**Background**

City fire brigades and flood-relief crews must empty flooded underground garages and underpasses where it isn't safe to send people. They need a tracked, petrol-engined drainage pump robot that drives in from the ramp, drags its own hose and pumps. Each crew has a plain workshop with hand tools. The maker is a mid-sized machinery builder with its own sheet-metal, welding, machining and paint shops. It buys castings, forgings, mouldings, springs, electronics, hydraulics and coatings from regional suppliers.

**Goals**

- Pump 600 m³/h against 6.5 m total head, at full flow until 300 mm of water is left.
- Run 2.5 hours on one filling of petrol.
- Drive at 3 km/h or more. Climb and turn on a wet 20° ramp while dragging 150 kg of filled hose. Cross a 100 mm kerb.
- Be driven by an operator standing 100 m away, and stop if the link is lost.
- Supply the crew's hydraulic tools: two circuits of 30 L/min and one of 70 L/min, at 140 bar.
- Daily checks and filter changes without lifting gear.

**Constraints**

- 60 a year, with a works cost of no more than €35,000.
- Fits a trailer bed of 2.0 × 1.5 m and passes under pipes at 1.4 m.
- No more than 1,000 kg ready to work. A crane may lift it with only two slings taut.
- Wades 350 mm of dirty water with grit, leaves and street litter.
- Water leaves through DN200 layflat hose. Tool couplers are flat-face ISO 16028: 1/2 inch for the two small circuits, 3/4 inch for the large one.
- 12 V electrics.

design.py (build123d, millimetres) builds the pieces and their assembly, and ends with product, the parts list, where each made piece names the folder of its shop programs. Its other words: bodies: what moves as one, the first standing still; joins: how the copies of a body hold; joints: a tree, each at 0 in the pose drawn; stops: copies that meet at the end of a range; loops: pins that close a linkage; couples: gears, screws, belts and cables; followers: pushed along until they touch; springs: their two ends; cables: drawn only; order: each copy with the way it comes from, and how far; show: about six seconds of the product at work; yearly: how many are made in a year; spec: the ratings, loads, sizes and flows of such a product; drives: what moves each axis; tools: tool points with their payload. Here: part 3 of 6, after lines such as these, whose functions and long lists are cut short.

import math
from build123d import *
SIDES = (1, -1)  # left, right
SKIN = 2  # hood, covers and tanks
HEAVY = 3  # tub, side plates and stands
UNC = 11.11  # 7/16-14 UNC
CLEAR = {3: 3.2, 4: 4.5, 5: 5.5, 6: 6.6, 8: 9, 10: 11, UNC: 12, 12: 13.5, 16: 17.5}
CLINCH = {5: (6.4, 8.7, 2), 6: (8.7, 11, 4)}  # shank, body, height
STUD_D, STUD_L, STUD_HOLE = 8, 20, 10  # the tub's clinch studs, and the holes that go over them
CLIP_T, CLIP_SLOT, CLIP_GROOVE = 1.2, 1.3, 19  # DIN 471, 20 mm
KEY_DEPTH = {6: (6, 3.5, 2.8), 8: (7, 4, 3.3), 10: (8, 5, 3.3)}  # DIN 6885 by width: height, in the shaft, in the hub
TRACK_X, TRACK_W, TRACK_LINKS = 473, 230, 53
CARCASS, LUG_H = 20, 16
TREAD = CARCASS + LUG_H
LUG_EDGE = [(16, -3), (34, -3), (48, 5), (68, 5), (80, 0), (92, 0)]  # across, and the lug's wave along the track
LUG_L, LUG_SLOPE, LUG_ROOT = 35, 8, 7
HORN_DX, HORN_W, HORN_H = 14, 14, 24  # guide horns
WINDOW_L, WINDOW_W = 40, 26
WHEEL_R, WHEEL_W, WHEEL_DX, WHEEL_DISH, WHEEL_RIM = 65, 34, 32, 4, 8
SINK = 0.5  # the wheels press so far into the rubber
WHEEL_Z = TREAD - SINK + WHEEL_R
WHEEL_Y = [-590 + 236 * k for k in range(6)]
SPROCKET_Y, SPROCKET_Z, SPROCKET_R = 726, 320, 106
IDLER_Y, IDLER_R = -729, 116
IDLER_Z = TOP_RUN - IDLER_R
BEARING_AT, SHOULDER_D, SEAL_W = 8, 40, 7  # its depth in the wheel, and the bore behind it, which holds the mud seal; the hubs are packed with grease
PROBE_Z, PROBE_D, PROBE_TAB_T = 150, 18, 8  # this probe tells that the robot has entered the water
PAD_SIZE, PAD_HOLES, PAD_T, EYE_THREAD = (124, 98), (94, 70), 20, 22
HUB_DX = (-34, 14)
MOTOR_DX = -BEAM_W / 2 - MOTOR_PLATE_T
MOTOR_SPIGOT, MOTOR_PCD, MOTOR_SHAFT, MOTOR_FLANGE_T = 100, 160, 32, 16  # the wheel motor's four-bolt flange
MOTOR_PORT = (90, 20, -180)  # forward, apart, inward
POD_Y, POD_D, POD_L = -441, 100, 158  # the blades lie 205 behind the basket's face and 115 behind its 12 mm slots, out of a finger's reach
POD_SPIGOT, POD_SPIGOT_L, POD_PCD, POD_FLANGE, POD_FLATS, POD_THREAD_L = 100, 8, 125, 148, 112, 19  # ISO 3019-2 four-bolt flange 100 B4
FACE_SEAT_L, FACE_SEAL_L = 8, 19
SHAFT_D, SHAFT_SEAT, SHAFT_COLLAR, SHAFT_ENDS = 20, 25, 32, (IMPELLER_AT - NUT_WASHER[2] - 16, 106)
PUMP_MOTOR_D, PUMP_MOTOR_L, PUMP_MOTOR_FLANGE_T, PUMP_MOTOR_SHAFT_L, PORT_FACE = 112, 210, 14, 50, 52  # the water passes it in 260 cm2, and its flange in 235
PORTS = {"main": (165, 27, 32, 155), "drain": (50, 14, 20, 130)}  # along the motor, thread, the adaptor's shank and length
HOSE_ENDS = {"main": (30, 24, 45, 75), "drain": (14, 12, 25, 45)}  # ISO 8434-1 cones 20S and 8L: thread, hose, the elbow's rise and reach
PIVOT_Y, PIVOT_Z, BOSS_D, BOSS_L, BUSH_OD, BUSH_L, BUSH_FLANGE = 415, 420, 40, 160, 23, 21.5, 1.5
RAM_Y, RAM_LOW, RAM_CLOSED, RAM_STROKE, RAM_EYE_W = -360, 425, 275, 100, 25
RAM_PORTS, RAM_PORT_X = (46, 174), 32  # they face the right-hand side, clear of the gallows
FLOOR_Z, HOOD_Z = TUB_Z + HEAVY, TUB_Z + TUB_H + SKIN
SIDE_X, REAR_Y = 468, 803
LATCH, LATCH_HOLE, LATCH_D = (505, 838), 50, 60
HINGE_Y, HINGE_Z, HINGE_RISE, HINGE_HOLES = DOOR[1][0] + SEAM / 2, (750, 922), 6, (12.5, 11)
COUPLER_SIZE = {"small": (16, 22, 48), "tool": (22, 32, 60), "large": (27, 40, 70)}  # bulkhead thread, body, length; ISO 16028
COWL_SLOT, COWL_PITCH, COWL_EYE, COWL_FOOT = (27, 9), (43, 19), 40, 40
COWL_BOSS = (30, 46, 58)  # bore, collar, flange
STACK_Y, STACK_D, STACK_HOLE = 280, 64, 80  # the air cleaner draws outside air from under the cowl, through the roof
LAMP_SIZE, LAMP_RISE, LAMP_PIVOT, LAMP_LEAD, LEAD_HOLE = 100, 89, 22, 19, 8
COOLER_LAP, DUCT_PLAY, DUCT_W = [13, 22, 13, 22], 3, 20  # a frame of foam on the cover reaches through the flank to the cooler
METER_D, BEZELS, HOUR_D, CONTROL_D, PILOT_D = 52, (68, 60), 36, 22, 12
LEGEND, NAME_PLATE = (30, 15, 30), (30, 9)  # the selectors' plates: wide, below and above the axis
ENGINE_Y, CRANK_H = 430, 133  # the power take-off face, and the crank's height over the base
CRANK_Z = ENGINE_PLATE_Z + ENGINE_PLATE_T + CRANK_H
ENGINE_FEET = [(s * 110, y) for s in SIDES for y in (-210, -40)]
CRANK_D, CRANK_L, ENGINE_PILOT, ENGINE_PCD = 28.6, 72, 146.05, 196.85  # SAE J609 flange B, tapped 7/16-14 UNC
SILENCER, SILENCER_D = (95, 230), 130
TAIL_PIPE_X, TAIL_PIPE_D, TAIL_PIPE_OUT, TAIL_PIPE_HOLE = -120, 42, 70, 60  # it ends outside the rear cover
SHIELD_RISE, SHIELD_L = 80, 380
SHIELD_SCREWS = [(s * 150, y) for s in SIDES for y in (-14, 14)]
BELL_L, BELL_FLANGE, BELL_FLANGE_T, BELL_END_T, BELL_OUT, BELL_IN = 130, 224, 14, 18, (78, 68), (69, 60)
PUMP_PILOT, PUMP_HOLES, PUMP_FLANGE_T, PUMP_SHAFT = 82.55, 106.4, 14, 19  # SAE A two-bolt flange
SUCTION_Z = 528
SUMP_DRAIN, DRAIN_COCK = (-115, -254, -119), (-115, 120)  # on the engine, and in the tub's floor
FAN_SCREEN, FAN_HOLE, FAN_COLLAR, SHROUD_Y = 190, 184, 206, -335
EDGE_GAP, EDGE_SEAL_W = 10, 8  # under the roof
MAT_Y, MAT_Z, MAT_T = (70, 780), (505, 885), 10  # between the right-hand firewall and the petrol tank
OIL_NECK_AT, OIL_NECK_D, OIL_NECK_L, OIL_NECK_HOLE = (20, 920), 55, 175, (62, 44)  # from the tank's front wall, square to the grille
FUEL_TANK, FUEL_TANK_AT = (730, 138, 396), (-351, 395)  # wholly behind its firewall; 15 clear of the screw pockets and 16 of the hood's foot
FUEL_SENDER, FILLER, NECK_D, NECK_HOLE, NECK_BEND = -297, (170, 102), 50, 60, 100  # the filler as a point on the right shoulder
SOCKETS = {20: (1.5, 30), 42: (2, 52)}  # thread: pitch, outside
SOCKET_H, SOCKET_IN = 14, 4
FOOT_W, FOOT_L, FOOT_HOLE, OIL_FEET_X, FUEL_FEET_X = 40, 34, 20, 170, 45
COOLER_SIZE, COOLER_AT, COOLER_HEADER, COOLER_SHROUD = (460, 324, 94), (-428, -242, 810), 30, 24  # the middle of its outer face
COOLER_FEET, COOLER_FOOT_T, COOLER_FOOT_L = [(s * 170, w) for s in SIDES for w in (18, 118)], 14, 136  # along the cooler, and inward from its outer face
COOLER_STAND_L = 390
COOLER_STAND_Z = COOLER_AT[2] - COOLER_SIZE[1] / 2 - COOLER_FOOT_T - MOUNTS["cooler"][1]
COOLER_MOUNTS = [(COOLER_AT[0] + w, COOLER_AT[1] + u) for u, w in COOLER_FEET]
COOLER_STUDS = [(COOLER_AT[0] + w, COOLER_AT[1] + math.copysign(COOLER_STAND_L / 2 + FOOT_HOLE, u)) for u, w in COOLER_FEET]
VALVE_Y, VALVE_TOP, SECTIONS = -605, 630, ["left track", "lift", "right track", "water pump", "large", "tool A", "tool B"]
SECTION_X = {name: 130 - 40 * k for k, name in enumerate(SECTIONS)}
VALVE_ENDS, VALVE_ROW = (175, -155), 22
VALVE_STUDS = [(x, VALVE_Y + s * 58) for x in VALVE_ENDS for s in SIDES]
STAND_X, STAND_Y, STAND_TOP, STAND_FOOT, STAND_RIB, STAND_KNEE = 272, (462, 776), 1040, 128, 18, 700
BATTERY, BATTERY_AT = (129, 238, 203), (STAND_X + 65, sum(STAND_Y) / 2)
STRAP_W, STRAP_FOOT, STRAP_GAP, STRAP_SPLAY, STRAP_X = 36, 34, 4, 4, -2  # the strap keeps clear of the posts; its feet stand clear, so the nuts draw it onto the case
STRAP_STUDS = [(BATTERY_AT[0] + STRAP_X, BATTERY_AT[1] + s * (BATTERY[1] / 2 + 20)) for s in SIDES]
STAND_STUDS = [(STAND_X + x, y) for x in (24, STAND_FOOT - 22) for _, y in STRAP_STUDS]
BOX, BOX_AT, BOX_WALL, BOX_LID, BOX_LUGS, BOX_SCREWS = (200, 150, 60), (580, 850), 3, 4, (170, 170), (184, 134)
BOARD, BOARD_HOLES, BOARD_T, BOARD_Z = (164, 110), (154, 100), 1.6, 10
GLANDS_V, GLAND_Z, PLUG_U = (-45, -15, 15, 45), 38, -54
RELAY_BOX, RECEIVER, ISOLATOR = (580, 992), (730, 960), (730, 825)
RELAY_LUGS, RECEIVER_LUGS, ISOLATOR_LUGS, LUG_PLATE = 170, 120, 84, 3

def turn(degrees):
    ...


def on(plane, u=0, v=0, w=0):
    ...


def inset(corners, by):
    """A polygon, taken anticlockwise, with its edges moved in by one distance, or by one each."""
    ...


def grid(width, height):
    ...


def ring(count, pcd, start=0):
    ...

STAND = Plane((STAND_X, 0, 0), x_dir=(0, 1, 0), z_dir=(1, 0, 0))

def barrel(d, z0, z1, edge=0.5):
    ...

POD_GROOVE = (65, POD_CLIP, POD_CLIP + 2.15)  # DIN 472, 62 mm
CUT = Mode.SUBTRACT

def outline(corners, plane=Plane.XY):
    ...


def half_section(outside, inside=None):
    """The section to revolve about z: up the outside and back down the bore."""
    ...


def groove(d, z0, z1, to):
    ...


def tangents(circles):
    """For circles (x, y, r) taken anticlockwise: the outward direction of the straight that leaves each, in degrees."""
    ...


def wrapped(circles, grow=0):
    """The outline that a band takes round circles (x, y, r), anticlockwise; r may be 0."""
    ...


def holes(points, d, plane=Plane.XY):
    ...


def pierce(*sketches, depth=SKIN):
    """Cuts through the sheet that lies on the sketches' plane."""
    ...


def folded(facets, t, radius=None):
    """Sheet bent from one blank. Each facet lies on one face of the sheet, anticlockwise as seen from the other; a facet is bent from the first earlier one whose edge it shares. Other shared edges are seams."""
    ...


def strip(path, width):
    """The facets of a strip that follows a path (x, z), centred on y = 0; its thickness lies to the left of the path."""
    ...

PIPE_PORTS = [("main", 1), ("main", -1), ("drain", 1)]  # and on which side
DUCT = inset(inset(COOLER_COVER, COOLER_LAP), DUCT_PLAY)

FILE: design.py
def make_cooler_stand():
    half = [(COOLER_STAND_L / 2 - HEAVY, COOLER_STAND_Z - FLOOR_Z - HEAVY), (COOLER_STAND_L / 2 - HEAVY, 0), (COOLER_STAND_L / 2 + FOOT_L, 0)]
    own = lambda points: [(y - COOLER_AT[1], COOLER_AT[0] + COOLER_FOOT_L / 2 - x) for x, y in points]
    with BuildPart() as stand:
        add(folded(strip([(-u, z) for u, z in half[::-1]] + half, COOLER_FOOT_L), HEAVY))
        pierce(holes(own(COOLER_STUDS), STUD_HOLE), holes(own(COOLER_MOUNTS), CLEAR[8], Plane.XY.offset(half[0][1])), depth=HEAVY)
    return stand.part


STAND_SCREWS = [(BOX_AT[0] + u, BOX_AT[1] + v) for u, v in grid(*BOX_LUGS)]
STAND_SCREWS += [(RELAY_BOX[0] + s * RELAY_LUGS / 2, RELAY_BOX[1]) for s in SIDES]
STAND_SCREWS += [(y, z + s * lugs / 2) for (y, z), lugs in ((RECEIVER, RECEIVER_LUGS), (ISOLATOR, ISOLATOR_LUGS)) for s in SIDES]


def make_control_stand():
    (y0, y1), x, low = STAND_Y, STAND_X, FLOOR_Z + HEAVY
    wall = [(x, y1, low), (x, y0, low), (x, y0, STAND_TOP), (x, y1, STAND_TOP)]
    foot = [(x, y0, low), (x, y1, low), (x + STAND_FOOT, y1, low), (x + STAND_FOOT, y0, low)]
    lip = [foot[3], foot[2], (x + STAND_FOOT, y1, low + STAND_RIB), (x + STAND_FOOT, y0, low + STAND_RIB)]
    rib = [(x, STAND_TOP), (x, low), (x + STAND_FOOT, low), (x + STAND_FOOT, low + STAND_RIB), (x + STAND_RIB, STAND_KNEE), (x + STAND_RIB, STAND_TOP)]
    with BuildPart() as stand:
        add(folded([wall, foot, [(u, y0, z) for u, z in rib], [(u, y1, z) for u, z in rib[::-1]], lip], HEAVY))  # the ribs are welded to the foot; wall and lip hold the battery
        pierce(holes(STAND_SCREWS, CLINCH[5][0], STAND), holes(STAND_STUDS + STRAP_STUDS, STUD_HOLE, Plane.XY.offset(low)), depth=HEAVY)
    return stand.part


def make_battery_strap():
    x, top = BATTERY[1] / 2 + 0.3, BATTERY[2]
    half = [(x, top), (x + STRAP_SPLAY, STRAP_GAP), (x + STRAP_FOOT, STRAP_GAP)]
    with BuildPart() as strap:
        add(folded(strip([(-u, z) for u, z in half[::-1]] + half, STRAP_W), SKIN))
        pierce(holes([(y - BATTERY_AT[1], 0) for _, y in STRAP_STUDS], STUD_HOLE, Plane.XY.offset(STRAP_GAP)))
    return strap.part


def make_valve_driver_board():
    with BuildPart() as board:
        with BuildSketch():
            Rectangle(*BOARD)
            add(holes(grid(*BOARD_HOLES), CLEAR[3]), mode=CUT)
        extrude(amount=BOARD_T)
    return board.part


# ---- Standard parts; a screw's head bears on z = 0 and its shank points to -z

CAP_HEAD = {4: (7, 4, 3), 6: (10, 6, 5), 8: (13, 8, 6), 10: (16, 10, 8), 12: (18, 12, 10)}  # ISO 4762: across, high, key
BUTTON_HEAD = {3: (5.7, 1.65, 2), 5: (9.5, 2.75, 3), 6: (10.5, 3.3, 4), 8: (14, 4.4, 5)}  # ISO 7380
FLANGE_HEAD = {5: (11.8, 1, 8, 5.4), 8: (18, 1.2, 13, 8.1), 10: (22.3, 1.5, 15, 9.2), UNC: (23.6, 1.6, 15.9, 9.9), 12: (26.6, 1.8, 16, 11.5)}  # DIN 6921: flange, its edge, flats, high


def rod(start, end, d, mode=Mode.ADD):
    way = Vector(end) - Vector(start)
    add(Solid.make_cylinder(d / 2, way.length, Plane(start, z_dir=way)), mode=mode)


def disc(d, z0, z1, mode=Mode.ADD):
    rod((0, 0, z0), (0, 0, z1), d, mode)


def block(xs, ys, zs, r=0, at=Plane.XY, mode=Mode.ADD):
    """A box between limits, its upright edges rounded by r."""
    with BuildSketch(at.offset(zs[0])) as plan:
        with Locations((sum(xs) / 2, sum(ys) / 2)):
            RectangleRounded(xs[1] - xs[0], ys[1] - ys[0], r) if r else Rectangle(xs[1] - xs[0], ys[1] - ys[0])
    add(Solid.extrude(plan.sketch.face(), at.z_dir * (zs[1] - zs[0])), mode=mode)


def hexagon(flats, z0, z1, at=Plane.XY, mode=Mode.ADD):
    add(Solid.extrude(outline(ring(6, flats / turn(30)[0]), at.offset(z0)).face(), at.z_dir * (z1 - z0)), mode=mode)

def nipple(start, way, d=18, length=24):
    """A hose union with its nut."""
    at = Plane(start, z_dir=way)
    rod(on(at, w=-2), on(at, w=length), d)
    hexagon(d + 5, length - 15, length - 3, at)


def shank(d, length):
    return [(d / 2 - 0.6, -length), (d / 2, 0.6 - length), (d / 2, 0)]


def make_cap_screw(d, length):
    across, high, key = CAP_HEAD[d]
    with BuildPart() as screw:
        revolve(half_section([*shank(d, length), (across / 2, 0), (across / 2, 0.9 * high), (0.45 * across, high)]), Axis.Z)
        hexagon(key, 0.45 * high, high, mode=CUT)
    return screw.part


def make_button_screw(d, length):
    across, high, key = BUTTON_HEAD[d]
    with BuildPart() as screw:
        revolve(half_section([*shank(d, length), (across / 2, 0), (across / 2, 0.2 * high), (0.42 * across, 0.62 * high), (0.26 * across, high)]), Axis.Z)
        hexagon(key, 0.35 * high, high, mode=CUT)
    return screw.part


def make_flange_bolt(d, length):
    flange, edge, flats, high = FLANGE_HEAD[d]
    with BuildPart() as bolt:
        revolve(half_section([*shank(d, length), (flange / 2, 0), (flange / 2, edge), (flats / 2 - 0.5, 2 * edge)]), Axis.Z)
        hexagon(flats, edge, high)
    return bolt.part


def make_flange_nut(d):
    flange, edge, flats, _ = FLANGE_HEAD[d]
    with BuildPart() as nut:
        revolve(half_section([(flange / 2, 0), (flange / 2, edge), (flats / 2 - 0.5, 2 * edge)]), Axis.Z)
        hexagon(flats, edge, d)
        Hole(d / 2)
    return nut.part


def make_nut(d, flats, high):
    with BuildPart() as nut:
        hexagon(flats, 0, high)
        Hole(d / 2)
    return nut.part


def make_hexagon_screw(d, length, flats, high):
    with BuildPart() as screw:
        revolve(half_section(shank(d, length)), Axis.Z)
        hexagon(flats, 0, high)
    return screw.part


def make_dome_nut():
    with BuildPart() as nut:
        hexagon(24, 0, 12.8)
        disc(22.8, 12.8, 20.6)
        with Locations((0, 0, 20.6)):
            Sphere(11.4, arc_size1=0, align=(Align.CENTER, Align.CENTER, Align.MIN))
        disc(16, 0, 19.2, CUT)
    return nut.part


def make_ring(bore, outside, z0, z1):
    with BuildPart() as part:
        revolve(groove(bore, z0, z1, outside), Axis.Z)
    return part.part


def make_washer(bore, outside, t):
    return make_ring(bore, outside, 0, t)


def make_clinch_nut(d):
    neck, body, high = CLINCH[d]
    with BuildPart() as nut:
        revolve(half_section([(neck / 2, -0.9), (neck / 2, 0), (body / 2, 0), (body / 2, high)], [(d / 2, -0.9), (d / 2, high)]), Axis.Z)
    return nut.part


def make_floor_stud():
    """Its head lies flush in the sheet's far face, at z = 0."""
    with BuildPart() as stud:
        revolve(half_section([(STUD_D / 2, 0), (STUD_D / 2, STUD_L - 0.6), (STUD_D / 2 - 0.6, STUD_L)]), Axis.Z)
    return stud.part


def make_weld_socket(thread):
    outside = SOCKETS[thread][1] / 2
    with BuildPart() as socket:
        revolve(half_section([(outside - 2.2, -SOCKET_IN), (outside - 2.2, 0), (outside, 0), (outside, SOCKET_H)], [(thread / 2, -SOCKET_IN), (thread / 2, SOCKET_H)]), Axis.Z)
    return socket.part


def make_shaft_circlip():
    inner, lug, back, gap, eye = CLIP_GROOVE / 2, 4, 2.6, 3.6, 2
    across = (gap + lug) / 2
    with BuildPart() as clip:
        with BuildSketch() as flat:
            with Locations((0, 0.2 * back)):
                Circle(inner + 0.8 * back)
            with Locations((-across, -0.6 * inner), (across, -0.6 * inner)):
                Rectangle(lug, inner + lug, align=(Align.CENTER, Align.MAX))
            Circle(inner + lug, mode=Mode.INTERSECT)
            Circle(inner, mode=CUT)
            Rectangle(gap, inner + 2 * lug, align=(Align.CENTER, Align.MAX), mode=CUT)
            fillet(flat.vertices(), 0.15 * back)
            add(holes([(s * across, -math.sqrt((inner + lug - eye) ** 2 - across**2)) for s in SIDES], eye), mode=CUT)
        extrude(amount=CLIP_T)
    return clip.part


def make_pod_circlip():
    outer, lug, back, gap, eye = POD_GROOVE[0] / 2, 7.3, 5.5, 10, 2.5
    reach, across = outer - lug + eye, gap / 2 + eye
    lean = math.asin(across / reach)
    with BuildPart() as clip:
        with BuildSketch() as flat:
            Circle(outer + back)
            with Locations((0, -0.2 * back)):
                Circle(outer - 0.8 * back, mode=CUT)
            with Locations(Rot(0, 0, math.degrees(lean)) * Pos(-gap / 4, -outer)):
                Rectangle(2 * eye + gap / 2, 2 * lug)
            mirror(about=Plane.YZ)
            Circle(outer, mode=Mode.INTERSECT)
            Rectangle(gap, 2 * outer, align=(Align.CENTER, Align.MAX), mode=CUT)
            fillet(flat.vertices(), 0.2 * back)
            add(holes([(s * across, -reach * math.cos(lean)) for s in SIDES], eye), mode=CUT)
        extrude(amount=2)
    return clip.part


def make_dowel(d, length):
    with BuildPart() as dowel:
        revolve(half_section(barrel(d, 0, length, d / 10)), Axis.Z)
    return dowel.part


def make_o_ring(bore, cord):
    with BuildPart() as ring:
        Torus((bore + cord) / 2, cord / 2)
    return ring.part


def make_thumb_screw():
    with BuildPart() as screw:
        revolve(half_section([*shank(5, 10), (5, 0), (5, 7.5), (10, 7.5), (10, 11), (9.5, 11.5)]), Axis.Z)
    return screw.part


def make_key(length, width):
    with BuildPart() as key:
        with BuildSketch():
            SlotOverall(length, width)
        extrude(amount=KEY_DEPTH[width][0])
    return key.part


def make_shaft_seal(shaft, outside):
    """Its open side, with the lip's spring, faces +z."""
    lip, rim = shaft / 2 - 0.1, outside / 2
    with BuildPart() as seal:
        revolve(outline([(lip + 1.5, 0), (rim, 0), (rim, SEAL_W), (rim - 2, SEAL_W), (rim - 2, 2), (lip + 2.3, 2), (lip + 2.3, 6.6), (lip + 1.5, 6.6), (lip, 5), (lip + 1.5, 2)], Plane.XZ), Axis.Z)
    return seal.part


def make_face_seal():
    """Bellows, spring and running face, which looks toward +z."""
    with BuildPart() as seal:
        revolve(half_section([(19, 0), (19, 3), (17.5, 3), (17.5, 12), (19.5, 12), (19.5, FACE_SEAL_L - 2), (16.5, FACE_SEAL_L - 2), (16.5, FACE_SEAL_L)], [(SHAFT_SEAT / 2 - 0.4, 0), (SHAFT_SEAT / 2 - 0.4, 8), (13.5, 8), (13.5, FACE_SEAL_L)]), Axis.Z)
    return seal.part


def make_edge_seal(length):
    """It grips a sheet's edge, which lies along x, and its bulb is drawn as the roof squeezes it."""
    with BuildPart() as seal:
        block((-length / 2, length / 2), (-EDGE_SEAL_W / 2, EDGE_SEAL_W / 2), (-EDGE_GAP, EDGE_GAP + 1.5))
        fillet(seal.edges().filter_by(Axis.X).group_by(Axis.Z)[-1], 3)
        block((-length / 2, length / 2), (0.1 - SKIN / 2, SKIN / 2 - 0.1), (-EDGE_GAP, 0), mode=CUT)
    return seal.part


def make_firewall_mat():
    with BuildPart() as mat:
        block(MAT_Y, MAT_Z, (0, MAT_T), 10)
    return mat.part


def make_cooler_duct():
    """It is drawn as the cooler squeezes it."""
    with BuildPart() as duct:
        extrude(outline(DUCT), amount=COOLER_AT[0] + SIDE_X + SKIN + 0.5)
        extrude(outline(inset(DUCT, DUCT_W)), amount=SIDE_X, mode=CUT)
    return duct.part


def make_weld_stud():
    with BuildPart() as stud:
        revolve(half_section([(3.25, 0), (3.25, 0.8), (2.5, 0.8), (2.5, 11.4), (1.9, 12)]), Axis.Z)
    return stud.part


def make_cowl_boss():
    """A rubber bush with a raised collar round the cowl's front eye."""
    with BuildPart() as boss:
        add(make_grommet(COWL_EYE, COWL_BOSS[0], SKIN))
        revolve(half_section([(COWL_BOSS[2] / 2, 0), (COWL_BOSS[2] / 2, 2), (COWL_BOSS[1] / 2 + 1, 3), (COWL_BOSS[1] / 2, 7), (COWL_BOSS[1] / 2 - 2, 8)], [(COWL_BOSS[0] / 2, 0), (COWL_BOSS[0] / 2, 8)]), Axis.Z)
    return boss.part


def make_legend_plate():
    wide, below, above = LEGEND
    with BuildPart() as plate:
        block((-wide / 2, wide / 2), (-below, above), (0, 1), 2)
        Hole(CONTROL_D / 2 + 0.25)
        for s in SIDES:
            rod((s * 10, above - 5, 1), (s * 10, above - 5, 2), 4)
    return plate.part


def make_name_plate():
    x, y = NAME_PLATE[0] / 2, NAME_PLATE[1] / 2
    with BuildPart() as plate:
        block((-x, x), (-y, y), (0, 0.5), 2)
        for s in SIDES:
            rod((s * (x - 4), 0, 0.5), (s * (x - 4), 0, 1.5), 4)
    return plate.part


def make_pivot_bush():
    with BuildPart() as bush:
        revolve(half_section([(BUSH_OD / 2, BUSH_FLANGE - BUSH_L), (BUSH_OD / 2, 0), (15, 0), (15, BUSH_FLANGE)], [(10.02, BUSH_FLANGE - BUSH_L), (10.02, BUSH_FLANGE)]), Axis.Z)
    return bush.part


def make_grommet(hole, bore, sheet):
    r, rim, barb, lip = hole / 2, hole / 2 + min(3.5, hole / 4), hole / 2 + hole / 12, 2.2
    with BuildPart() as grommet:
        revolve(half_section([(r, -sheet - lip), (barb, -sheet - 0.8), (barb, -sheet), (r, -sheet), (r, 0), (rim, 0), (rim, lip - 1), (rim - 1, lip)], [(bore / 2, -sheet - lip), (bore / 2, lip)]), Axis.Z)
    return grommet.part


def make_gland(thread, bore):
    with BuildPart() as gland:
        disc(thread, -10, 0)
        hexagon(thread + 4, 0, 6)
        disc(thread, 6, 26)
        hexagon(thread + 4, 12, 22)
        Hole(bore / 2)
    return gland.part


def make_rubber_mount(d, high, thread, stud):
    with BuildPart() as mount:
        disc(d, 0, high)
        disc(thread, -stud, high + stud)
    return mount.part


# ---- Bought units

TRACK_PATH = [(SPROCKET_Y, SPROCKET_Z, SPROCKET_R), (IDLER_Y, IDLER_Z, IDLER_R), *[(y, WHEEL_Z, WHEEL_R - SINK) for y in (WHEEL_Y[0], WHEEL_Y[-1])]]
CORD = 8.6  # the steel cords lie so far outside the running face


def track_links(phase):
    """A place on the running face for each link, x along the track and z outward; phase 0 is a sprocket window."""
    leaves, spans = tangents(TRACK_PATH), []
    for k, (a, b) in enumerate(zip(TRACK_PATH, TRACK_PATH[1:] + TRACK_PATH[:1])):
        sweep = (leaves[(k + 1) % 4] - leaves[k]) % 360
        spans += [(math.sqrt(math.dist(a[:2], b[:2]) ** 2 - (a[2] - b[2]) ** 2), a, leaves[k], 0), (math.radians(sweep) * (b[2] + CORD), b, leaves[k], sweep)]
    pitch, places = sum(span[0] for span in spans) / TRACK_LINKS, []
    for link in range(TRACK_LINKS):
        s = (link + phase) * pitch
        for length, circle, angle, sweep in spans:
            if s <= length:
                break
            s -= length
        out, along = [Vector(turn(angle + sweep * s / length + a)) for a in (0, 90)]
        places.append(Plane(Vector(circle[:2]) + out * circle[2] + along * s * (not sweep), x_dir=along, z_dir=out).location)
    return places


def track_lug(side):
    def plan(half, z, ends):
        edge = [(ends[0], LUG_EDGE[0][1]), *LUG_EDGE[1:-1], (ends[1], LUG_EDGE[-1][1])]
        return Wire.make_polygon([(wave + half, side * v, z) for v, wave in edge] + [(wave - half, side * v, z) for v, wave in edge[::-1]])

    return Solid.make_loft([plan(LUG_L / 2 + LUG_SLOPE, CARCASS - LUG_ROOT, (9, TRACK_W / 2 - 1)), plan(LUG_L / 2, TREAD + 1, (LUG_EDGE[0][0], LUG_EDGE[-1][0]))], ruled=True)


def make_track():
    horn = Solid.extrude(outline([(-14, 3), (-7, -HORN_H), (7, -HORN_H), (14, 3)], Plane.XZ).face(), (0, HORN_W, 0))
    opening = Solid.make_box(WINDOW_L, WINDOW_W, CARCASS + 12, Plane((-WINDOW_L / 2, -WINDOW_W / 2, -6)))
    with BuildPart() as track:
        extrude(wrapped(TRACK_PATH, CARCASS), amount=TRACK_W / 2, both=True)
        for s in SIDES:  # the running face falls away toward the edges
            loft([wrapped(TRACK_PATH).moved(Pos(0, 0, s * 75)), wrapped(TRACK_PATH, 8).moved(Pos(0, 0, s * TRACK_W / 2))], ruled=True, mode=CUT)
        extrude(wrapped(TRACK_PATH), amount=75, both=True, mode=CUT)
        add([opening.moved(place) for place in track_links(0)], mode=CUT)
        add([lug.moved(place) for lug, phase in ((track_lug(1), 0.25), (track_lug(-1), 0.75)) for place in track_links(phase)])
        extrude(wrapped(TRACK_PATH, TREAD), amount=TRACK_W, both=True, mode=Mode.INTERSECT)
        add([horn.moved(place * Pos(0, y, 0)) for place in track_links(0.5) for y in (HORN_DX, -HORN_DX - HORN_W)])
    return track.part


MOTOR_SHOULDER, MOTOR_TIP = HUB_DX[0] - MOTOR_DX, HUB_DX[1] - MOTOR_DX - 2


def make_travel_motor():
    with BuildPart() as motor:
        block((-72, 72), (-72, 72), (-MOTOR_FLANGE_T, 0), 18)
        revolve(half_section([(50, -215), (56, -209), (56, -128), (52, -128), (52, -104), (62, -104), (62, -42), (54, -34), (54, -MOTOR_FLANGE_T), (MOTOR_SPIGOT / 2 - 0.05, -1), (MOTOR_SPIGOT / 2 - 0.05, 8)]), Axis.Z)
        block((40, MOTOR_PORT[0] - 24), (-38, 38), (MOTOR_PORT[2] - 26, MOTOR_PORT[2] + 26))  # brake release and counterbalance valve
        for s in SIDES:
            nipple((MOTOR_PORT[0] - 24, s * MOTOR_PORT[1], MOTOR_PORT[2]), (1, 0, 0))
        disc(45.1, -70, 8, CUT)
        pierce(holes(ring(4, MOTOR_PCD, 45), CLEAR[12]), depth=MOTOR_FLANGE_T)
    return motor.part


def shaft_key(d, width, z0, z1):
    block((0, d / 2 + 0.4 * width - 1), (-width / 2, width / 2), (z0, z1))


def make_travel_motor_shaft():
    with BuildPart() as shaft:
        disc(45, -69.9, MOTOR_SHOULDER)
        disc(MOTOR_SHAFT, MOTOR_SHOULDER, MOTOR_TIP)
        shaft_key(MOTOR_SHAFT, 10, MOTOR_SHOULDER + 3, MOTOR_TIP - 3)
        disc(12, MOTOR_TIP - 28, MOTOR_TIP, CUT)
    return shaft.part


PUMP_HOSE, PORT_THREAD_L, CONE_L = HOSE_ENDS["main"][1], 14, 16  # DN16 hose
ROTATING_GROUP = (86, 62, 145)  # across, from, to


def make_pump_motor():
    """It faces -z and bolts to the pod at z = 0."""
    r, spigot, (group, *along) = PUMP_MOTOR_D / 2, POD_SPIGOT / 2 - 0.02, ROTATING_GROUP
    with BuildPart() as motor:
        disc(POD_FLANGE, 0, PUMP_MOTOR_FLANGE_T)
        block(*[(-POD_FLATS / 2, POD_FLATS / 2)] * 2, (0, PUMP_MOTOR_FLANGE_T), mode=Mode.INTERSECT)
        revolve(half_section([(spigot - 1, -POD_SPIGOT_L), (spigot, 1 - POD_SPIGOT_L), (spigot, 0), (r, 0), (r, PUMP_MOTOR_L - 25), (r - 18, PUMP_MOTOR_L)]), Axis.Z)
        for x, y in ring(4, POD_PCD, 45):
            rod((x, y, 0), (x, y, PUMP_MOTOR_FLANGE_T), CLEAR[10], CUT)
            rod((x, y, PUMP_MOTOR_FLANGE_T), (x, y, PUMP_MOTOR_L), 18, CUT)  # room for the screws' heads
        for kind, s in PIPE_PORTS:
            z, d, across, _ = PORTS[kind]
            rod((s * PORT_FACE, 0, z), (s * POD_D, 0, z), across + 4, CUT)
            rod((s * PORT_FACE, 0, z), (s * (PORT_FACE - PORT_THREAD_L - 3), 0, z), d, CUT)
        disc(SHAFT_SEAT + 0.1, -POD_SPIGOT_L, along[0], CUT)
        disc(group + 0.1, *along, CUT)
    return motor.part


def make_pump_motor_shaft():
    group, start, end = ROTATING_GROUP
    with BuildPart() as shaft:
        disc(SHAFT_SEAT, -PUMP_MOTOR_SHAFT_L, start + 1)
        disc(group, start + 0.1, end - 0.1)  # cylinder barrel and pistons
        shaft_key(SHAFT_SEAT + 2, 8, 3 - PUMP_MOTOR_SHAFT_L, -POD_SPIGOT_L - 3)
    return shaft.part


def make_port_adaptor(kind):
    _, d, across, length = PORTS[kind]
    with BuildPart() as adaptor:
        disc(d, -PORT_THREAD_L, 0)
        revolve(half_section([(across / 2 - 0.7, 0), (across / 2, 2), (across / 2, length - CONE_L)]), Axis.Z)
        hexagon(across + 4, length - CONE_L - 12, length - CONE_L)
        disc(HOSE_ENDS[kind][0], length - CONE_L, length)
        Hole(0.3 * d)
    return adaptor.part


def make_hose_elbow(kind):
    """Its swivel nut meets the adaptor's end at z = 0, and its ferrule points along x."""
    d, hose, rise, reach = HOSE_ENDS[kind]
    with BuildPart() as elbow:
        with BuildLine(Plane.XZ) as path:
            FilletPolyline((0, 0), (0, rise), (reach, rise), radius=1.2 * hose)
        sweep(holes([(0, 0)], 0.8 * hose), path.line)
        rod((0.45 * reach, 0, rise), (reach, 0, rise), hose + 5)
        hexagon(d + 6, 3 - CONE_L, 8)
        sweep(holes([(0, 0)], 0.6 * hose), path.line, mode=CUT)
        disc(d, -CONE_L, 0, CUT)
    return elbow.part


UNION_ENDS = (-45, 40)


def make_floor_union(kind):
    d, hose, *_ = HOSE_ENDS[kind]
    with BuildPart() as union:
        disc(hose + 1, *UNION_ENDS)
        disc(d, -20, 24)
        hexagon(d + 6, 0, 10)
        Hole(0.3 * hose)
    return union.part


def ram_eye(z, way):
    rod((-RAM_EYE_W / 2, 0, z), (RAM_EYE_W / 2, 0, z), 40)
    block((-RAM_EYE_W / 2, RAM_EYE_W / 2), (-16, 16), sorted((z, z + way * 24)))
    rod((-RAM_EYE_W, 0, z), (RAM_EYE_W, 0, z), 20.2, CUT)


def make_ram_barrel():
    with BuildPart() as ram:
        revolve(half_section(barrel(50, 24, RAM_CLOSED - 36, 2)), Axis.Z)
        for z in RAM_PORTS:
            rod((0, 0, z), (-RAM_PORT_X, 0, z), 21)
        disc(40, 42, RAM_PORTS[1], CUT)
        disc(25.1, RAM_PORTS[1], RAM_CLOSED, CUT)
        ram_eye(0, 1)
    return ram.part


def make_ram_rod():
    with BuildPart() as ram:
        disc(39.9, 42, 74)
        disc(25, 74, RAM_CLOSED - 22)
        ram_eye(RAM_CLOSED, -1)
    return ram.part


def make_eye_swivel():
    with BuildPart() as eye:
        revolve(half_section([*shank(16, EYE_THREAD), (17, 0), (17, 4), (15, 4), (15, 25), (11, 31)]), Axis.Z)
        hexagon(32, 4, 15)
        with Locations(Pos(0, 0, 43) * Rot(0, 90, 0)):
            Torus(13, 5.5)
    return eye.part


def make_eye_link():
    with BuildPart() as link:
        with BuildSketch(Plane.XY.offset(43), mode=Mode.PRIVATE) as oval:
            with Locations((0, -36.5)):
                SlotOverall(68, 36, rotation=90)
        path = oval.sketch.face().outer_wire()
        sweep(holes([(0, 0)], 10, Plane(path @ 0, z_dir=path % 0)), path)
    return link.part


CYLINDERS = [Plane((0, -120 + 12 * s, 0)).rotated((0, 45 * s, 0)) for s in SIDES]
STARTER_POST, EARTH_POST, ENGINE_PLUG, FUEL_INLET = (178, -120, 12), (143, -30, 40), (18, -207, 230), (-20, -207, 232)


def make_engine_block():
    across = Plane.XZ  # z runs forward from the power take-off face
    with BuildPart() as engine:
        block((-135, 135), (-125, 95), (10, 240), 50, across)
        block((-145, 145), (-240, -10), (-CRANK_H, -105), 12)
        rod((0, -14, 0), (0, 0, 0), BELL_FLANGE)
        rod((0, 0, 0), (0, 4, 0), ENGINE_PILOT - 0.1)
        for cylinder in CYLINDERS:
            block((-46, 46), (-50, 50), (80, 225), 20, cylinder)
            for fin in range(6):
                block((-62, 62), (-66, 66), (146 + 13 * fin, 150 + 13 * fin), 16, cylinder)
            block((-60, 60), (-65, 65), (225, 275), 8, cylinder)
            block((-46, 46), (-50, 50), (275, 295), 14, cylinder)  # rocker cover
        block((-40, 40), (-195, -105), (95, 240), 10)  # carburettor with its throttle servo
        rod((-125, -125, 165), (125, -125, 165), 34)
        rod((172, -240, -50), (172, -80, -50), 76)  # starter and its solenoid
        rod((178, -240, 4), (178, -130, 4), 44)
        block((120, 172), (-240, -205), (-85, -15))
        rod((-130, -70, -40), (-215, -70, -40), 76)  # oil filter
        rod((178, -132, 12), STARTER_POST, 10)
        rod(Vector(SUMP_DRAIN) + (0, 16, 0), SUMP_DRAIN, 12)
        rod(Vector(EARTH_POST) - (13, 0, 0), EARTH_POST, 12)
        for (x, y, z), d in ((ENGINE_PLUG, 18), (FUEL_INLET, 10)):
            rod((x, y + 14, z), (x, y, z), d)
        rod((0, -200, 0), (0, 4, 0), 40.1, CUT)
        for x, z in ring(4, ENGINE_PCD, 45):
            rod((x, 0, z), (x, -22, z), UNC, CUT)
        for x, y in ENGINE_FEET:
            rod((x, y, -CRANK_H), (x, y, 24 - CRANK_H), 10, CUT)
    return engine.part


def make_engine_shroud():
    with BuildPart() as shroud:
        extrude(Plane.XZ.offset(240) * wrapped([(0, 20, 150), (140, 150, 70), (-140, 150, 70)]), amount=-SHROUD_Y - 240, dir=(0, -1, 0))
        fillet(shroud.edges().group_by(Axis.Y)[0], 20)
        rod((0, SHROUD_Y, 0), (0, -358, 0), FAN_SCREEN)  # the cooling fan's screen
        for x, z in ring(18, 150):
            rod((x, -350, z), (x, -358, z), 18, CUT)
    return shroud.part


def make_air_cleaner():
    with BuildPart() as cleaner:
        rod((-150, -150, 335), (150, -150, 335), 164)
        fillet(cleaner.edges().filter_by(GeomType.CIRCLE), 16)
        for x in (-70, 70):
            rod((x - 10, -150, 335), (x + 10, -150, 335), 170)
        rod((0, STACK_Y - ENGINE_Y, 240), (0, STACK_Y - ENGINE_Y, 524), STACK_D)
        chamfer(cleaner.edges().sort_by(Axis.Z)[-1], 3)
        rod((0, STACK_Y - ENGINE_Y, 420), (0, STACK_Y - ENGINE_Y, 524), STACK_D - 8, CUT)
    return cleaner.part


def make_silencer():
    y, z = SILENCER
    with BuildPart() as silencer:
        rod((-185, y, z), (185, y, z), SILENCER_D)
        fillet(silencer.edges().filter_by(GeomType.CIRCLE), 12)
        for s, cylinder in zip(SIDES, CYLINDERS):
            rod((s * 158, cylinder.origin.Y + 65, 196), (s * 158, y - 20, 196), 34)
            block((s * 150 - 12, s * 150 + 12), (y - 24, y + 24), (z + 40, z + SHIELD_RISE))
        end = REAR_Y - ENGINE_Y + TAIL_PIPE_OUT
        rod((TAIL_PIPE_X, y, z), (TAIL_PIPE_X, end, z), TAIL_PIPE_D)
        rod((TAIL_PIPE_X, y + 80, z), (TAIL_PIPE_X, end, z), TAIL_PIPE_D - 4, CUT)
        for x, v in SHIELD_SCREWS:
            rod((x, y + v, z + SHIELD_RISE), (x, y + v, z + SHIELD_RISE - 13), 6, CUT)
    return silencer.part


def make_crankshaft():
    with BuildPart() as crank:
        disc(40, -199.9, 24)
        disc(CRANK_D, 24, CRANK_L)
        shaft_key(CRANK_D + 2, 6, 28, CRANK_L - 3)
    return crank.part


def make_jaw_coupling():
    with BuildPart() as coupling:
        revolve(half_section([(28, 24), (28, 56), (33, 56), (33, 98), (22, 98), (22, BELL_L - 6.3)], [(CRANK_D / 2, 24), (CRANK_D / 2, 80), (PUMP_SHAFT / 2, 80), (PUMP_SHAFT / 2, BELL_L - 6.3)]), Axis.Z)
        block((0, CRANK_D / 2 + 2.8), (-3, 3), (24, 80), mode=CUT)
        block((0, PUMP_SHAFT / 2 + 2.8), (-3, 3), (80, BELL_L), mode=CUT)
        with PolarLocations(28, 6):
            with Locations((0, 0, 77)):
                Box(12, 3, 18, mode=CUT)  # between the jaws
    return coupling.part


OIL_PUMP_PORTS, OIL_PUMP_INLET = [(66, 30, 60), (66, 30, 160)], (0, CRANK_Z - SUCTION_Z, 50)


def make_oil_pump():
    """z runs to the rear and y downward."""
    with BuildPart() as pump:
        extrude(wrapped([(-PUMP_HOLES / 2, 0, 13), (0, 0, 50), (PUMP_HOLES / 2, 0, 13), (0, 0, 50)]), amount=PUMP_FLANGE_T)
        disc(PUMP_PILOT - 0.1, -6, 0)
        for z0, z1, half in ((14, 28, 40), (28, 92, 42), (92, 128, 40), (128, 192, 42), (192, 208, 40)):
            block((-half, half), (-half, half + 28), (z0, z1), 22)
        for x, y, z in OIL_PUMP_PORTS:
            nipple((x - 24, y, z), (1, 0, 0))
        rod((0, 60, 110), (0, OIL_PUMP_INLET[1] + 22, 110), 46)  # suction elbow
        rod((0, OIL_PUMP_INLET[1], 110), OIL_PUMP_INLET, 34)
        disc(PUMP_SHAFT + 0.1, -6, 190, CUT)
        for _, _, z in OIL_PUMP_PORTS:
            disc(42.1, z - 12.1, z + 12.1, CUT)
        pierce(holes(ring(2, PUMP_HOLES), CLEAR[10]), depth=PUMP_FLANGE_T)
    return pump.part


def make_oil_pump_shaft():
    with BuildPart() as shaft:
        disc(PUMP_SHAFT, -42, 189.9)
        for _, _, z in OIL_PUMP_PORTS:
            disc(42, z - 12, z + 12)  # driving gears
        shaft_key(PUMP_SHAFT + 2, 6, -40, -10)
    return shaft.part


VALVE_H = VALVE_TOP - FLOOR_Z - 24
VALVE_SIDE_Z, VALVE_PLUG = 67, (VALVE_ENDS[0] - 11, 80, 96)


def make_valve_bank():
    with BuildPart() as bank:
        block((VALVE_ENDS[1], VALVE_ENDS[0]), (-42, 42), (10, VALVE_H - 3))
        for x, s in zip(VALVE_ENDS, SIDES):  # inlet plate with the relief valve, and outlet plate
            block((x - 24, x + 24), (-44, 44), (0, VALVE_H))
            block((x - 20, x + 20), (-70, 70), (0, 8), 6)
            for v in (-VALVE_ROW, VALVE_ROW) if s > 0 else (0,):
                nipple((x + s * 24, v, VALVE_SIDE_Z), (s, 0, 0))
        nipple((VALVE_ENDS[0], VALVE_ROW, VALVE_H), (0, 0, 1))  # a self-sealing test coupling for the gauge's line, undone by hand
        for name, x in SECTION_X.items():
            one_way = name in ("large", "water pump")
            block((x - 19, x + 19), (-45, 45), (6, VALVE_H))
            rod((x, -60 if one_way else -104, 55), (x, 104, 55), 36)  # a proportional coil for each way
            for s in SIDES:
                nipple((x, s * VALVE_ROW, VALVE_H), (0, 0, 1), PUMP_HOSE if one_way else 18)
        for s in SIDES:
            block((VALVE_ENDS[1] + 31, VALVE_ENDS[0] - 31), (s * 80 - 13, s * 80 + 13), (70, 106))  # the coils' plug rails
        rod(Vector(VALVE_PLUG) - (34, 0, 0), VALVE_PLUG, 18)
        pierce(holes([(x, y - VALVE_Y) for x, y in VALVE_STUDS], STUD_HOLE), depth=8)
    return bank.part


COOLER_BACK, COOLER_SOLE = COOLER_SIZE[2] + COOLER_SHROUD, -COOLER_SIZE[1] / 2 - COOLER_FOOT_T
COOLER_PORTS = [((-COOLER_SIZE[0] / 2, (COOLER_HEADER - COOLER_SIZE[1]) / 2, COOLER_SIZE[2] / 2), (-1, 0, 0)),
                ((COOLER_SIZE[0] / 2 - 35, (COOLER_SIZE[1] - COOLER_HEADER) / 2, COOLER_SIZE[2]), (0, 0, 1))]  # in below and out above: where, and which way
FAN_PLUG = (0, 0, 66)


def make_oil_cooler():
    """z runs inward from its outer face, x to the rear and y upward."""
    x, y, deep = COOLER_SIZE[0] / 2, COOLER_SIZE[1] / 2, COOLER_SIZE[2]
    core = y - COOLER_HEADER
    with BuildPart() as cooler:
        block((-x, x), (-y, y), (0, deep))
        add([Solid.make_box(9, 2 * core, 5, Plane((16 * k - 4.5, -core, 0))) for k in range(-12, 13)], mode=CUT)  # rows of fins between the headers
        block((-x, x), (-core, core), (deep, COOLER_BACK), 12)  # the fan's shroud
        for u, _ in COOLER_FEET[::2]:
            block((u - 16, u + 16), (COOLER_SOLE, 10 - y), (0, COOLER_FOOT_L))
        for u, w in COOLER_FEET:
            rod((u, COOLER_SOLE, w), (u, 10 - y, w), 8, CUT)
        for start, way in COOLER_PORTS:
            nipple(start, way, 22)
    return cooler.part


def make_cooler_fan():
    with BuildPart() as fan:
        revolve(groove(300, 0, 36, 320), Axis.Z)
        for d in (170, 230):
            revolve(groove(d, 31, 36, d + 10), Axis.Z)
        disc(110, 4, FAN_PLUG[2])
        with PolarLocations(103, 8):
            with Locations((0, 0, 33.5)):
                Box(104, 5, 4)
        with PolarLocations(97, 7):
            with Locations(Pos(0, 0, 16) * Rot(22, 0, 0)):
                Box(96, 50, 2)
    return fan.part


def screw_in(thread, head, high):
    """The threaded neck and the head of a unit that screws into a weld socket."""
    disc(thread, -SOCKET_H, 0)
    disc(head, 0, high)


def make_suction_strainer():
    with BuildPart() as strainer:
        screw_in(42, 50, 4)
        hexagon(46, 4, 16)
        disc(34, 16, 50)
        disc(38, -150, -SOCKET_H)
        disc(28, -145, 50, CUT)
    return strainer.part


FILTER_Z, FILTER_FACE, CANISTER_D, CANISTER_L = 76, 40, 129, 180
FILTER_PORT = (0, FILTER_FACE + 24, FILTER_Z)


def make_return_filter():
    """The canister spins on at its -y end."""
    with BuildPart() as head:
        screw_in(42, 56, FILTER_Z)
        rod((0, 20 - FILTER_FACE, FILTER_Z), (0, FILTER_FACE, FILTER_Z), 70)
        rod((0, -FILTER_FACE, FILTER_Z), (0, 20 - FILTER_FACE, FILTER_Z), 112)
        rod((0, -FILTER_FACE - 16, FILTER_Z), (0, -FILTER_FACE, FILTER_Z), 42)
        disc(32, -330, -SOCKET_H)
        nipple((0, FILTER_FACE, FILTER_Z), (0, 1, 0), 22)
    return head.part


def make_filter_canister():
    with BuildPart() as canister:
        disc(CANISTER_D, 0, CANISTER_L)
        fillet(canister.edges().sort_by(Axis.Z)[-1], 14)
        disc(CANISTER_D + 3, 3, 9)  # the rolled seam
        disc(42, 0, 20, CUT)
    return canister.part


def make_breather():
    with BuildPart() as breather:
        screw_in(42, 50, 8)
        disc(70, 8, 42)
        fillet(breather.edges().sort_by(Axis.Z)[-1], 6)
        disc(5, -OIL_NECK_L - 130, -SOCKET_H)  # dipstick
    return breather.part


def make_tank_fitting(probe=0):
    with BuildPart() as fitting:
        screw_in(20, 26, 2)
        hexagon(24, 2, 12)
        disc(14, 12, 30)
        disc(8, -probe, -SOCKET_H) if probe else Hole(4)
    return fitting.part


def make_tank_plug(window=0):
    with BuildPart() as plug:
        screw_in(20, 26, 2)
        hexagon(22, 2, 9)
        if window:
            disc(window, 6, 9, CUT)
    return plug.part


def make_drain_cock():
    with BuildPart() as cock:
        revolve(half_section([(6, -30), (6, -16), (10, -16), (10, 24)]), Axis.Z)
        hexagon(27, 0, 10)
        hexagon(22, 24, 32)
    return cock.part


def make_fuel_sender():
    with BuildPart() as sender:
        screw_in(42, 56, 5)
        hexagon(46, 5, 15)
        disc(30, -FUEL_TANK[2], -SOCKET_H)
        for s in SIDES:
            rod((s * 12, 0, 15), (s * 12, 0, 32), 10)  # pick-up pipe and plug
    return sender.part


def make_fuel_cap():
    with BuildPart() as cap:
        revolve(half_section([(NECK_D / 2 - SKIN - 2, -22), (NECK_D / 2 - SKIN, -19), (NECK_D / 2 - SKIN, 0), (NECK_D / 2, 0), (NECK_D / 2, 10), (NECK_D / 2 - 3, 13)]), Axis.Z)  # no wider than the neck: the hatch lifts off over it
        block((-20, 20), (-4, 4), (13, 28), 3)
    return cap.part


COUPLER_TAIL = 40


def make_coupler(size):
    thread, body, length = COUPLER_SIZE[size]
    with BuildPart() as coupler:
        revolve(half_section([(thread / 2 - 2, -COUPLER_TAIL), (thread / 2 - 2, -18), (thread / 2, -18), (thread / 2, 0), (body / 2 - 3, 0), (body / 2 - 3, 22), (body / 2, 22), (body / 2, length - 14), (body / 2 - 2, length - 14), (body / 2 - 2, length)]), Axis.Z)
        hexagon(body - 1, 0, 10)
        revolve(groove(body / 3, length - 1, length, body / 3 + 3), Axis.Z, mode=CUT)  # the flat face's poppet
    return coupler.part


def make_bulkhead_nut(size):
    thread = COUPLER_SIZE[size][0]
    return make_nut(thread, thread + 6, 7)


def make_dust_cap(size):
    _, body, length = COUPLER_SIZE[size]
    with BuildPart() as cap:
        disc(body + 3, length - 28, length + 2)
        if size == "large":
            block((-25, 25), (-25, 25), (length + 1, length + 4), 9)
        else:
            disc(body / 2, length + 2, length + 5)
            with Locations(Pos(0, -body / 2 - 5, length - 7) * Rot(0, 90, 0)):
                Torus(body / 3.5, 1.6)  # its tether
        disc(0.97 * body, length - 30, length - 14, CUT)
        disc(body - 3, length - 14, length, CUT)
    return cap.part


def make_lamp_bracket():
    with BuildPart() as bracket:
        block((-20, 20), (-13, 13), (0, LAMP_PIVOT + 10))
        block((-18, 18), (-13, 13), (2, LAMP_PIVOT + 10), mode=CUT)
        rod((-20, 0, LAMP_PIVOT), (20, 0, LAMP_PIVOT), CLEAR[6], CUT)
        disc(CLEAR[6], 0, 2, CUT)
    return bracket.part


LAMP_FACE = Plane((0, -25, LAMP_RISE), x_dir=(1, 0, 0), z_dir=(0, -1, 0))


def make_lamp_housing():
    half = LAMP_SIZE / 2
    with BuildPart() as lamp:
        block((-half, half), (-half, half), (-22, 0), 14, LAMP_FACE)
        block((-34, 34), (-38, 38), (-46, -22), 12, LAMP_FACE)
        for k in range(-4, 5):
            block((-half + 2, half - 2), (9.5 * k - 1.5, 9.5 * k + 1.5), (-38, -22), at=LAMP_FACE)  # cooling fins
        for step, reach in enumerate((28, 23, 18, 13, 8)):  # ribs on the back, one inside the other
            block((-reach, reach), (-reach - 4, reach + 4), (-46, -43), reach / 3, LAMP_FACE, Mode.ADD if step % 2 else CUT)
        block((-18, 18), (-10, 10), (LAMP_PIVOT - 10, LAMP_RISE - 30))
        rod((-18, 0, LAMP_PIVOT), (18, 0, LAMP_PIVOT), CLEAR[6], CUT)
        block((6 - half, half - 6), (6 - half, half - 6), (-8, -1), 9, LAMP_FACE, CUT)
        block((8 - half, half - 8), (8 - half, half - 8), (-1, 0), 7, LAMP_FACE, CUT)  # the bezel holds the lens
    return lamp.part


def make_lamp_lens():
    half = LAMP_SIZE / 2 - 6
    with BuildPart() as lens:
        block((-half, half), (-half, half), (-8, -1), 9, LAMP_FACE)
        with Locations(LAMP_FACE.offset(-3.5)):
            with GridLocations(27, 27, 3, 3):
                Cone(4, 12.5, 5, mode=CUT)
    return lens.part


def make_meter(bezel):
    with BuildPart() as meter:
        revolve(half_section([(METER_D / 2 - 3, -45), (METER_D / 2 - 3, -16), (METER_D / 2, -16), (METER_D / 2, 0), (bezel / 2, 0), (bezel / 2, 4), (bezel / 2 - 4, 8)], [(0, 2), (bezel / 2 - 5, 2), (bezel / 2 - 5, 4), (bezel / 2 - 6, 4), (bezel / 2 - 6, 8)]), Axis.Z)
    return meter.part


def make_dial(bezel):
    r = bezel / 2 - 6
    with BuildPart() as dial:
        disc(2 * r + 2, 2, 4)
        with Locations((0, 0, 4)):
            with PolarLocations(r - 5, 11, -45, 297):
                Box(6, 1, 0.6, mode=CUT)  # ticks
            with PolarLocations(r / 3, 1, 225):
                Box(r, 2, 2)  # needle
        disc(7, 4, 6)
    return dial.part


def make_hour_meter():
    with BuildPart() as meter:
        revolve(half_section([(HOUR_D / 2 - 3, -45), (HOUR_D / 2 - 3, -16), (HOUR_D / 2, -16), (HOUR_D / 2, 0)]), Axis.Z)
        block((-24, 24), (-19, 19), (0, 5), 10)
        block((-14, 14), (-1, 9), (3, 5), 1, mode=CUT)
        for s in SIDES:  # the bezel's screws
            rod((s * 19.5, 0, 5), (s * 19.5, 0, 6.5), 5.5)
            hexagon(2, 5.5, 6.5, Plane((s * 19.5, 0, 0)), CUT)
    return meter.part


def make_operator():
    """The collar and threaded neck of a 22 mm control."""
    with BuildPart() as collar:
        revolve(half_section([(CONTROL_D / 2, -14), (CONTROL_D / 2, 0), (15, 0), (15, 9), (13.5, 11)]), Axis.Z)
    return collar.part


def make_selector_knob():
    with BuildPart() as knob:
        disc(26, 11, 15)
        block((-4, 4), (-14, 14), (15, 29), 3)
    return knob.part


def make_stop_head():
    with BuildPart() as head:
        revolve(half_section([(10, 11), (10, 15), (15, 17), (15, 30), (12, 33)]), Axis.Z)
    return head.part

def make_ignition_keys():
    spare = Plane((0, -38, 44), x_dir=(1, 0, 0), z_dir=(0, 0, 1)).rotated((0, 0, 10))
    with BuildPart() as keys:
        block((-1.2, 1.2), (-4, 4), (11, 20))
        block((-14, 14), (17, 45), (-4, 4), 7, Plane.YZ)
        with Locations(Pos(0, -18, 41)):
            Torus(11, 0.9)  # the ring, with the spare key
        block((-13, 13), (-16, 12), (-6, 1), 7, spare)
        block((-3.5, 3.5), (-48, -14), (-3.7, -1.3), 1, spare)
    return keys.part


def make_contact_block():
    with BuildPart() as contacts:
        disc(30, 0, 12)
        block((-15, 15), (-20, 20), (12, 44), 2)
        disc(CONTROL_D, 0, 13, CUT)
    return contacts.part


def make_pilot_lamp():
    with BuildPart() as lamp:
        revolve(half_section([(4.5, -30), (4.5, -16), (PILOT_D / 2, -16), (PILOT_D / 2, 0), (8, 0), (8, 2), (5, 3), (4, 6), (1.5, 7.5)]), Axis.Z)
    return lamp.part


def make_hinge_leaf(fixed):
    """The pin lies along y; the fixed leaf carries it."""
    way, knuckles = (1, [(-20, -7), (7, 20)]) if fixed else (-1, [(-6.8, 6.8)])
    with BuildPart() as leaf:
        block(sorted((way * 6, way * 20)), (-20, 20), (-HINGE_RISE, 4 - HINGE_RISE), 2)
        for y0, y1 in knuckles:
            rod((0, y0, 0), (0, y1, 0), 11)
            block(sorted((way * 2, way * 9)), (y0, y1), (-HINGE_RISE, 4 - HINGE_RISE))
        rod((0, -8, 0), (0, 8, 0), 5 if fixed else 5.1, Mode.ADD if fixed else CUT)
        pierce(holes([(way * HINGE_HOLES[0], s * HINGE_HOLES[1]) for s in SIDES], CLEAR[5]), depth=HINGE_RISE)
    return leaf.part


def make_latch_cup():
    with BuildPart() as cup:
        revolve(half_section([(LATCH_HOLE / 2, -18), (LATCH_HOLE / 2, 0), (LATCH_D / 2, 0), (LATCH_D / 2 - 2, 3)], [(6.05, -18), (6.05, -14), (18, -14), (19, 3)]), Axis.Z)
    return cup.part


def make_latch_knob():
    with BuildPart() as knob:
        disc(34, -13.9, -11)
        block((-3, 3), (-16, 16), (-11, 1), 2.5)
        disc(12, -18.2, -13.9)
        block((-4, 4), (-4, 4), (-21, -18.2))
        disc(5, -21, -12, CUT)
    return knob.part


def make_latch_cam():
    with BuildPart() as cam:
        block((-44, 10), (-9, 9), (-21.2, -18.2), 4)
        block((-44, -34), (-9, 9), (-18.2, -2 * SKIN - 0.6), 4)  # clear of four coats of powder
        chamfer(cam.edges().group_by(Axis.Z)[-1], 2)  # its lead-in
        block((-4.05, 4.05), (-4.05, 4.05), (-22, -18), mode=CUT)
    return cam.part


BATTERY_POSTS = [(32, s * 93, BATTERY[2] + 20) for s in SIDES]  # plus, minus


def make_battery():
    x, y = BATTERY[0] / 2, BATTERY[1] / 2
    with BuildPart() as battery:
        block((2 - x, x - 2), (2 - y, y - 2), (0, BATTERY[2] - 24), 6)
        block((-x, x), (-y, y), (BATTERY[2] - 24, BATTERY[2]), 7)
        chamfer(battery.edges().group_by(Axis.Z)[0] + battery.edges().group_by(Axis.Z)[-1], 3)
        for u, v, w in BATTERY_POSTS:
            rod((u, v, BATTERY[2]), (u, v, w), 18)
    return battery.part


def make_terminal_boot():
    with BuildPart() as boot:
        revolve(half_section([(13, -20), (13, 0), (8, 8)], [(8.7, -20), (8.7, 0), (5, 0), (6.5, 8)]), Axis.Z)
    return boot.part


def lugs(points):
    for x, y in points:
        block((x - 12, x + 12), (y - 14, y + 14), (0, LUG_PLATE), 4)
        rod((x, y, 0), (x, y, LUG_PLATE), CLEAR[5], CUT)


def make_control_box():
    x, y, high = BOX[0] / 2, BOX[1] / 2, BOX[2]
    with BuildPart() as box:
        block((-x, x), (-y, y), (0, high), 8)
        lugs(grid(*BOX_LUGS))
        block((BOX_WALL - x, x - BOX_WALL), (BOX_WALL - y, y - BOX_WALL), (BOX_WALL, high), 5, mode=CUT)
        for (u, v), (p, q) in zip(grid(*BOX_SCREWS), grid(*BOARD_HOLES)):
            rod((u, v, BOX_WALL), (u, v, high), 12)
            rod((u, v, high - 14), (u, v, high), 4, CUT)
            rod((p, q, BOX_WALL), (p, q, BOARD_Z), 7)
            rod((p, q, BOX_WALL), (p, q, BOARD_Z), 3, CUT)
        for v in GLANDS_V:
            rod((-x, v, GLAND_Z), (BOX_WALL - x, v, GLAND_Z), 20.2, CUT)
    return box.part


def make_control_box_lid():
    x, y = BOX[0] / 2, BOX[1] / 2
    with BuildPart() as lid:
        block((-x, x), (-y, y), (0, BOX_LID), 8)
        pierce(holes(grid(*BOX_SCREWS), CLEAR[4]), depth=BOX_LID)
    return lid.part


RELAY_OUTLETS = [(-80, v, 34) for v in (-20, -7, 7, 20)] + [(80, v, 34) for v in (-20, 0, 20)] + [(80, -20, 14)]


def make_relay_box():
    with BuildPart() as box:
        block((-74, 74), (-36, 36), (0, 46), 6)
        block((-76, 76), (-38, 38), (46, 62), 7)
        lugs([(s * RELAY_LUGS / 2, 0) for s in SIDES])
        for x, y, z in RELAY_OUTLETS:
            rod((0.9 * x, y, z), (x, y, z), 11)
    return box.part


RECEIVER_PLUG, RECEIVER_COAX = (-40, 32, 30), (12, 56, 26)


def make_receiver():
    with BuildPart() as receiver:
        block((-32, 32), (-48, 48), (0, 38), 6)
        lugs([(0, s * RECEIVER_LUGS / 2) for s in SIDES])
        for x, y, z in (RECEIVER_PLUG, RECEIVER_COAX):
            rod((max(x, -30), min(y, 46), z), (x, y, z), 11)
    return receiver.part


ISOLATOR_POSTS = [(-18, -42, 40), (18, -42, 18), (-20, 42, 36)]


def make_isolator():
    with BuildPart() as isolator:
        block((-30, 30), (-30, 30), (0, 52), 6)
        lugs([(0, s * ISOLATOR_LUGS / 2) for s in SIDES])
        disc(44, 52, 58)
        block((-6, 6), (-24, 24), (58, 76), 4)
        for x, y, z in ISOLATOR_POSTS:
            rod((x, 0.6 * y, z), (x, y, z), 10)
    return isolator.part


def make_aerial():
    with BuildPart() as aerial:
        revolve(half_section([(PILOT_D / 2, -14), (PILOT_D / 2, 0), (23, 0), (23, 9), (17, 16)]), Axis.Z)
    return aerial.part


def make_water_probe():
    with BuildPart() as probe:
        revolve(half_section([(5, -34), (5, -22), (PROBE_D / 2, -22), (PROBE_D / 2, 0), (8, 6), (8, 14), (2, 22)]), Axis.Z)
        hexagon(24, 0, 6)
    return probe.part


# ---- Where each copy stands

LEFT, AFT, UP = Vector(1, 0, 0), Vector(0, 1, 0), Vector(0, 0, 1)
HERE, FLIP = [Location()], Rot(180, 0, 0)


def at(x, y, z, up=UP, along=None):
    """A place whose own z points up and whose own x points along."""
    return Plane((x, y, z), x_dir=along or (AFT if abs(up.X) > 0.9 else LEFT), z_dir=up).location
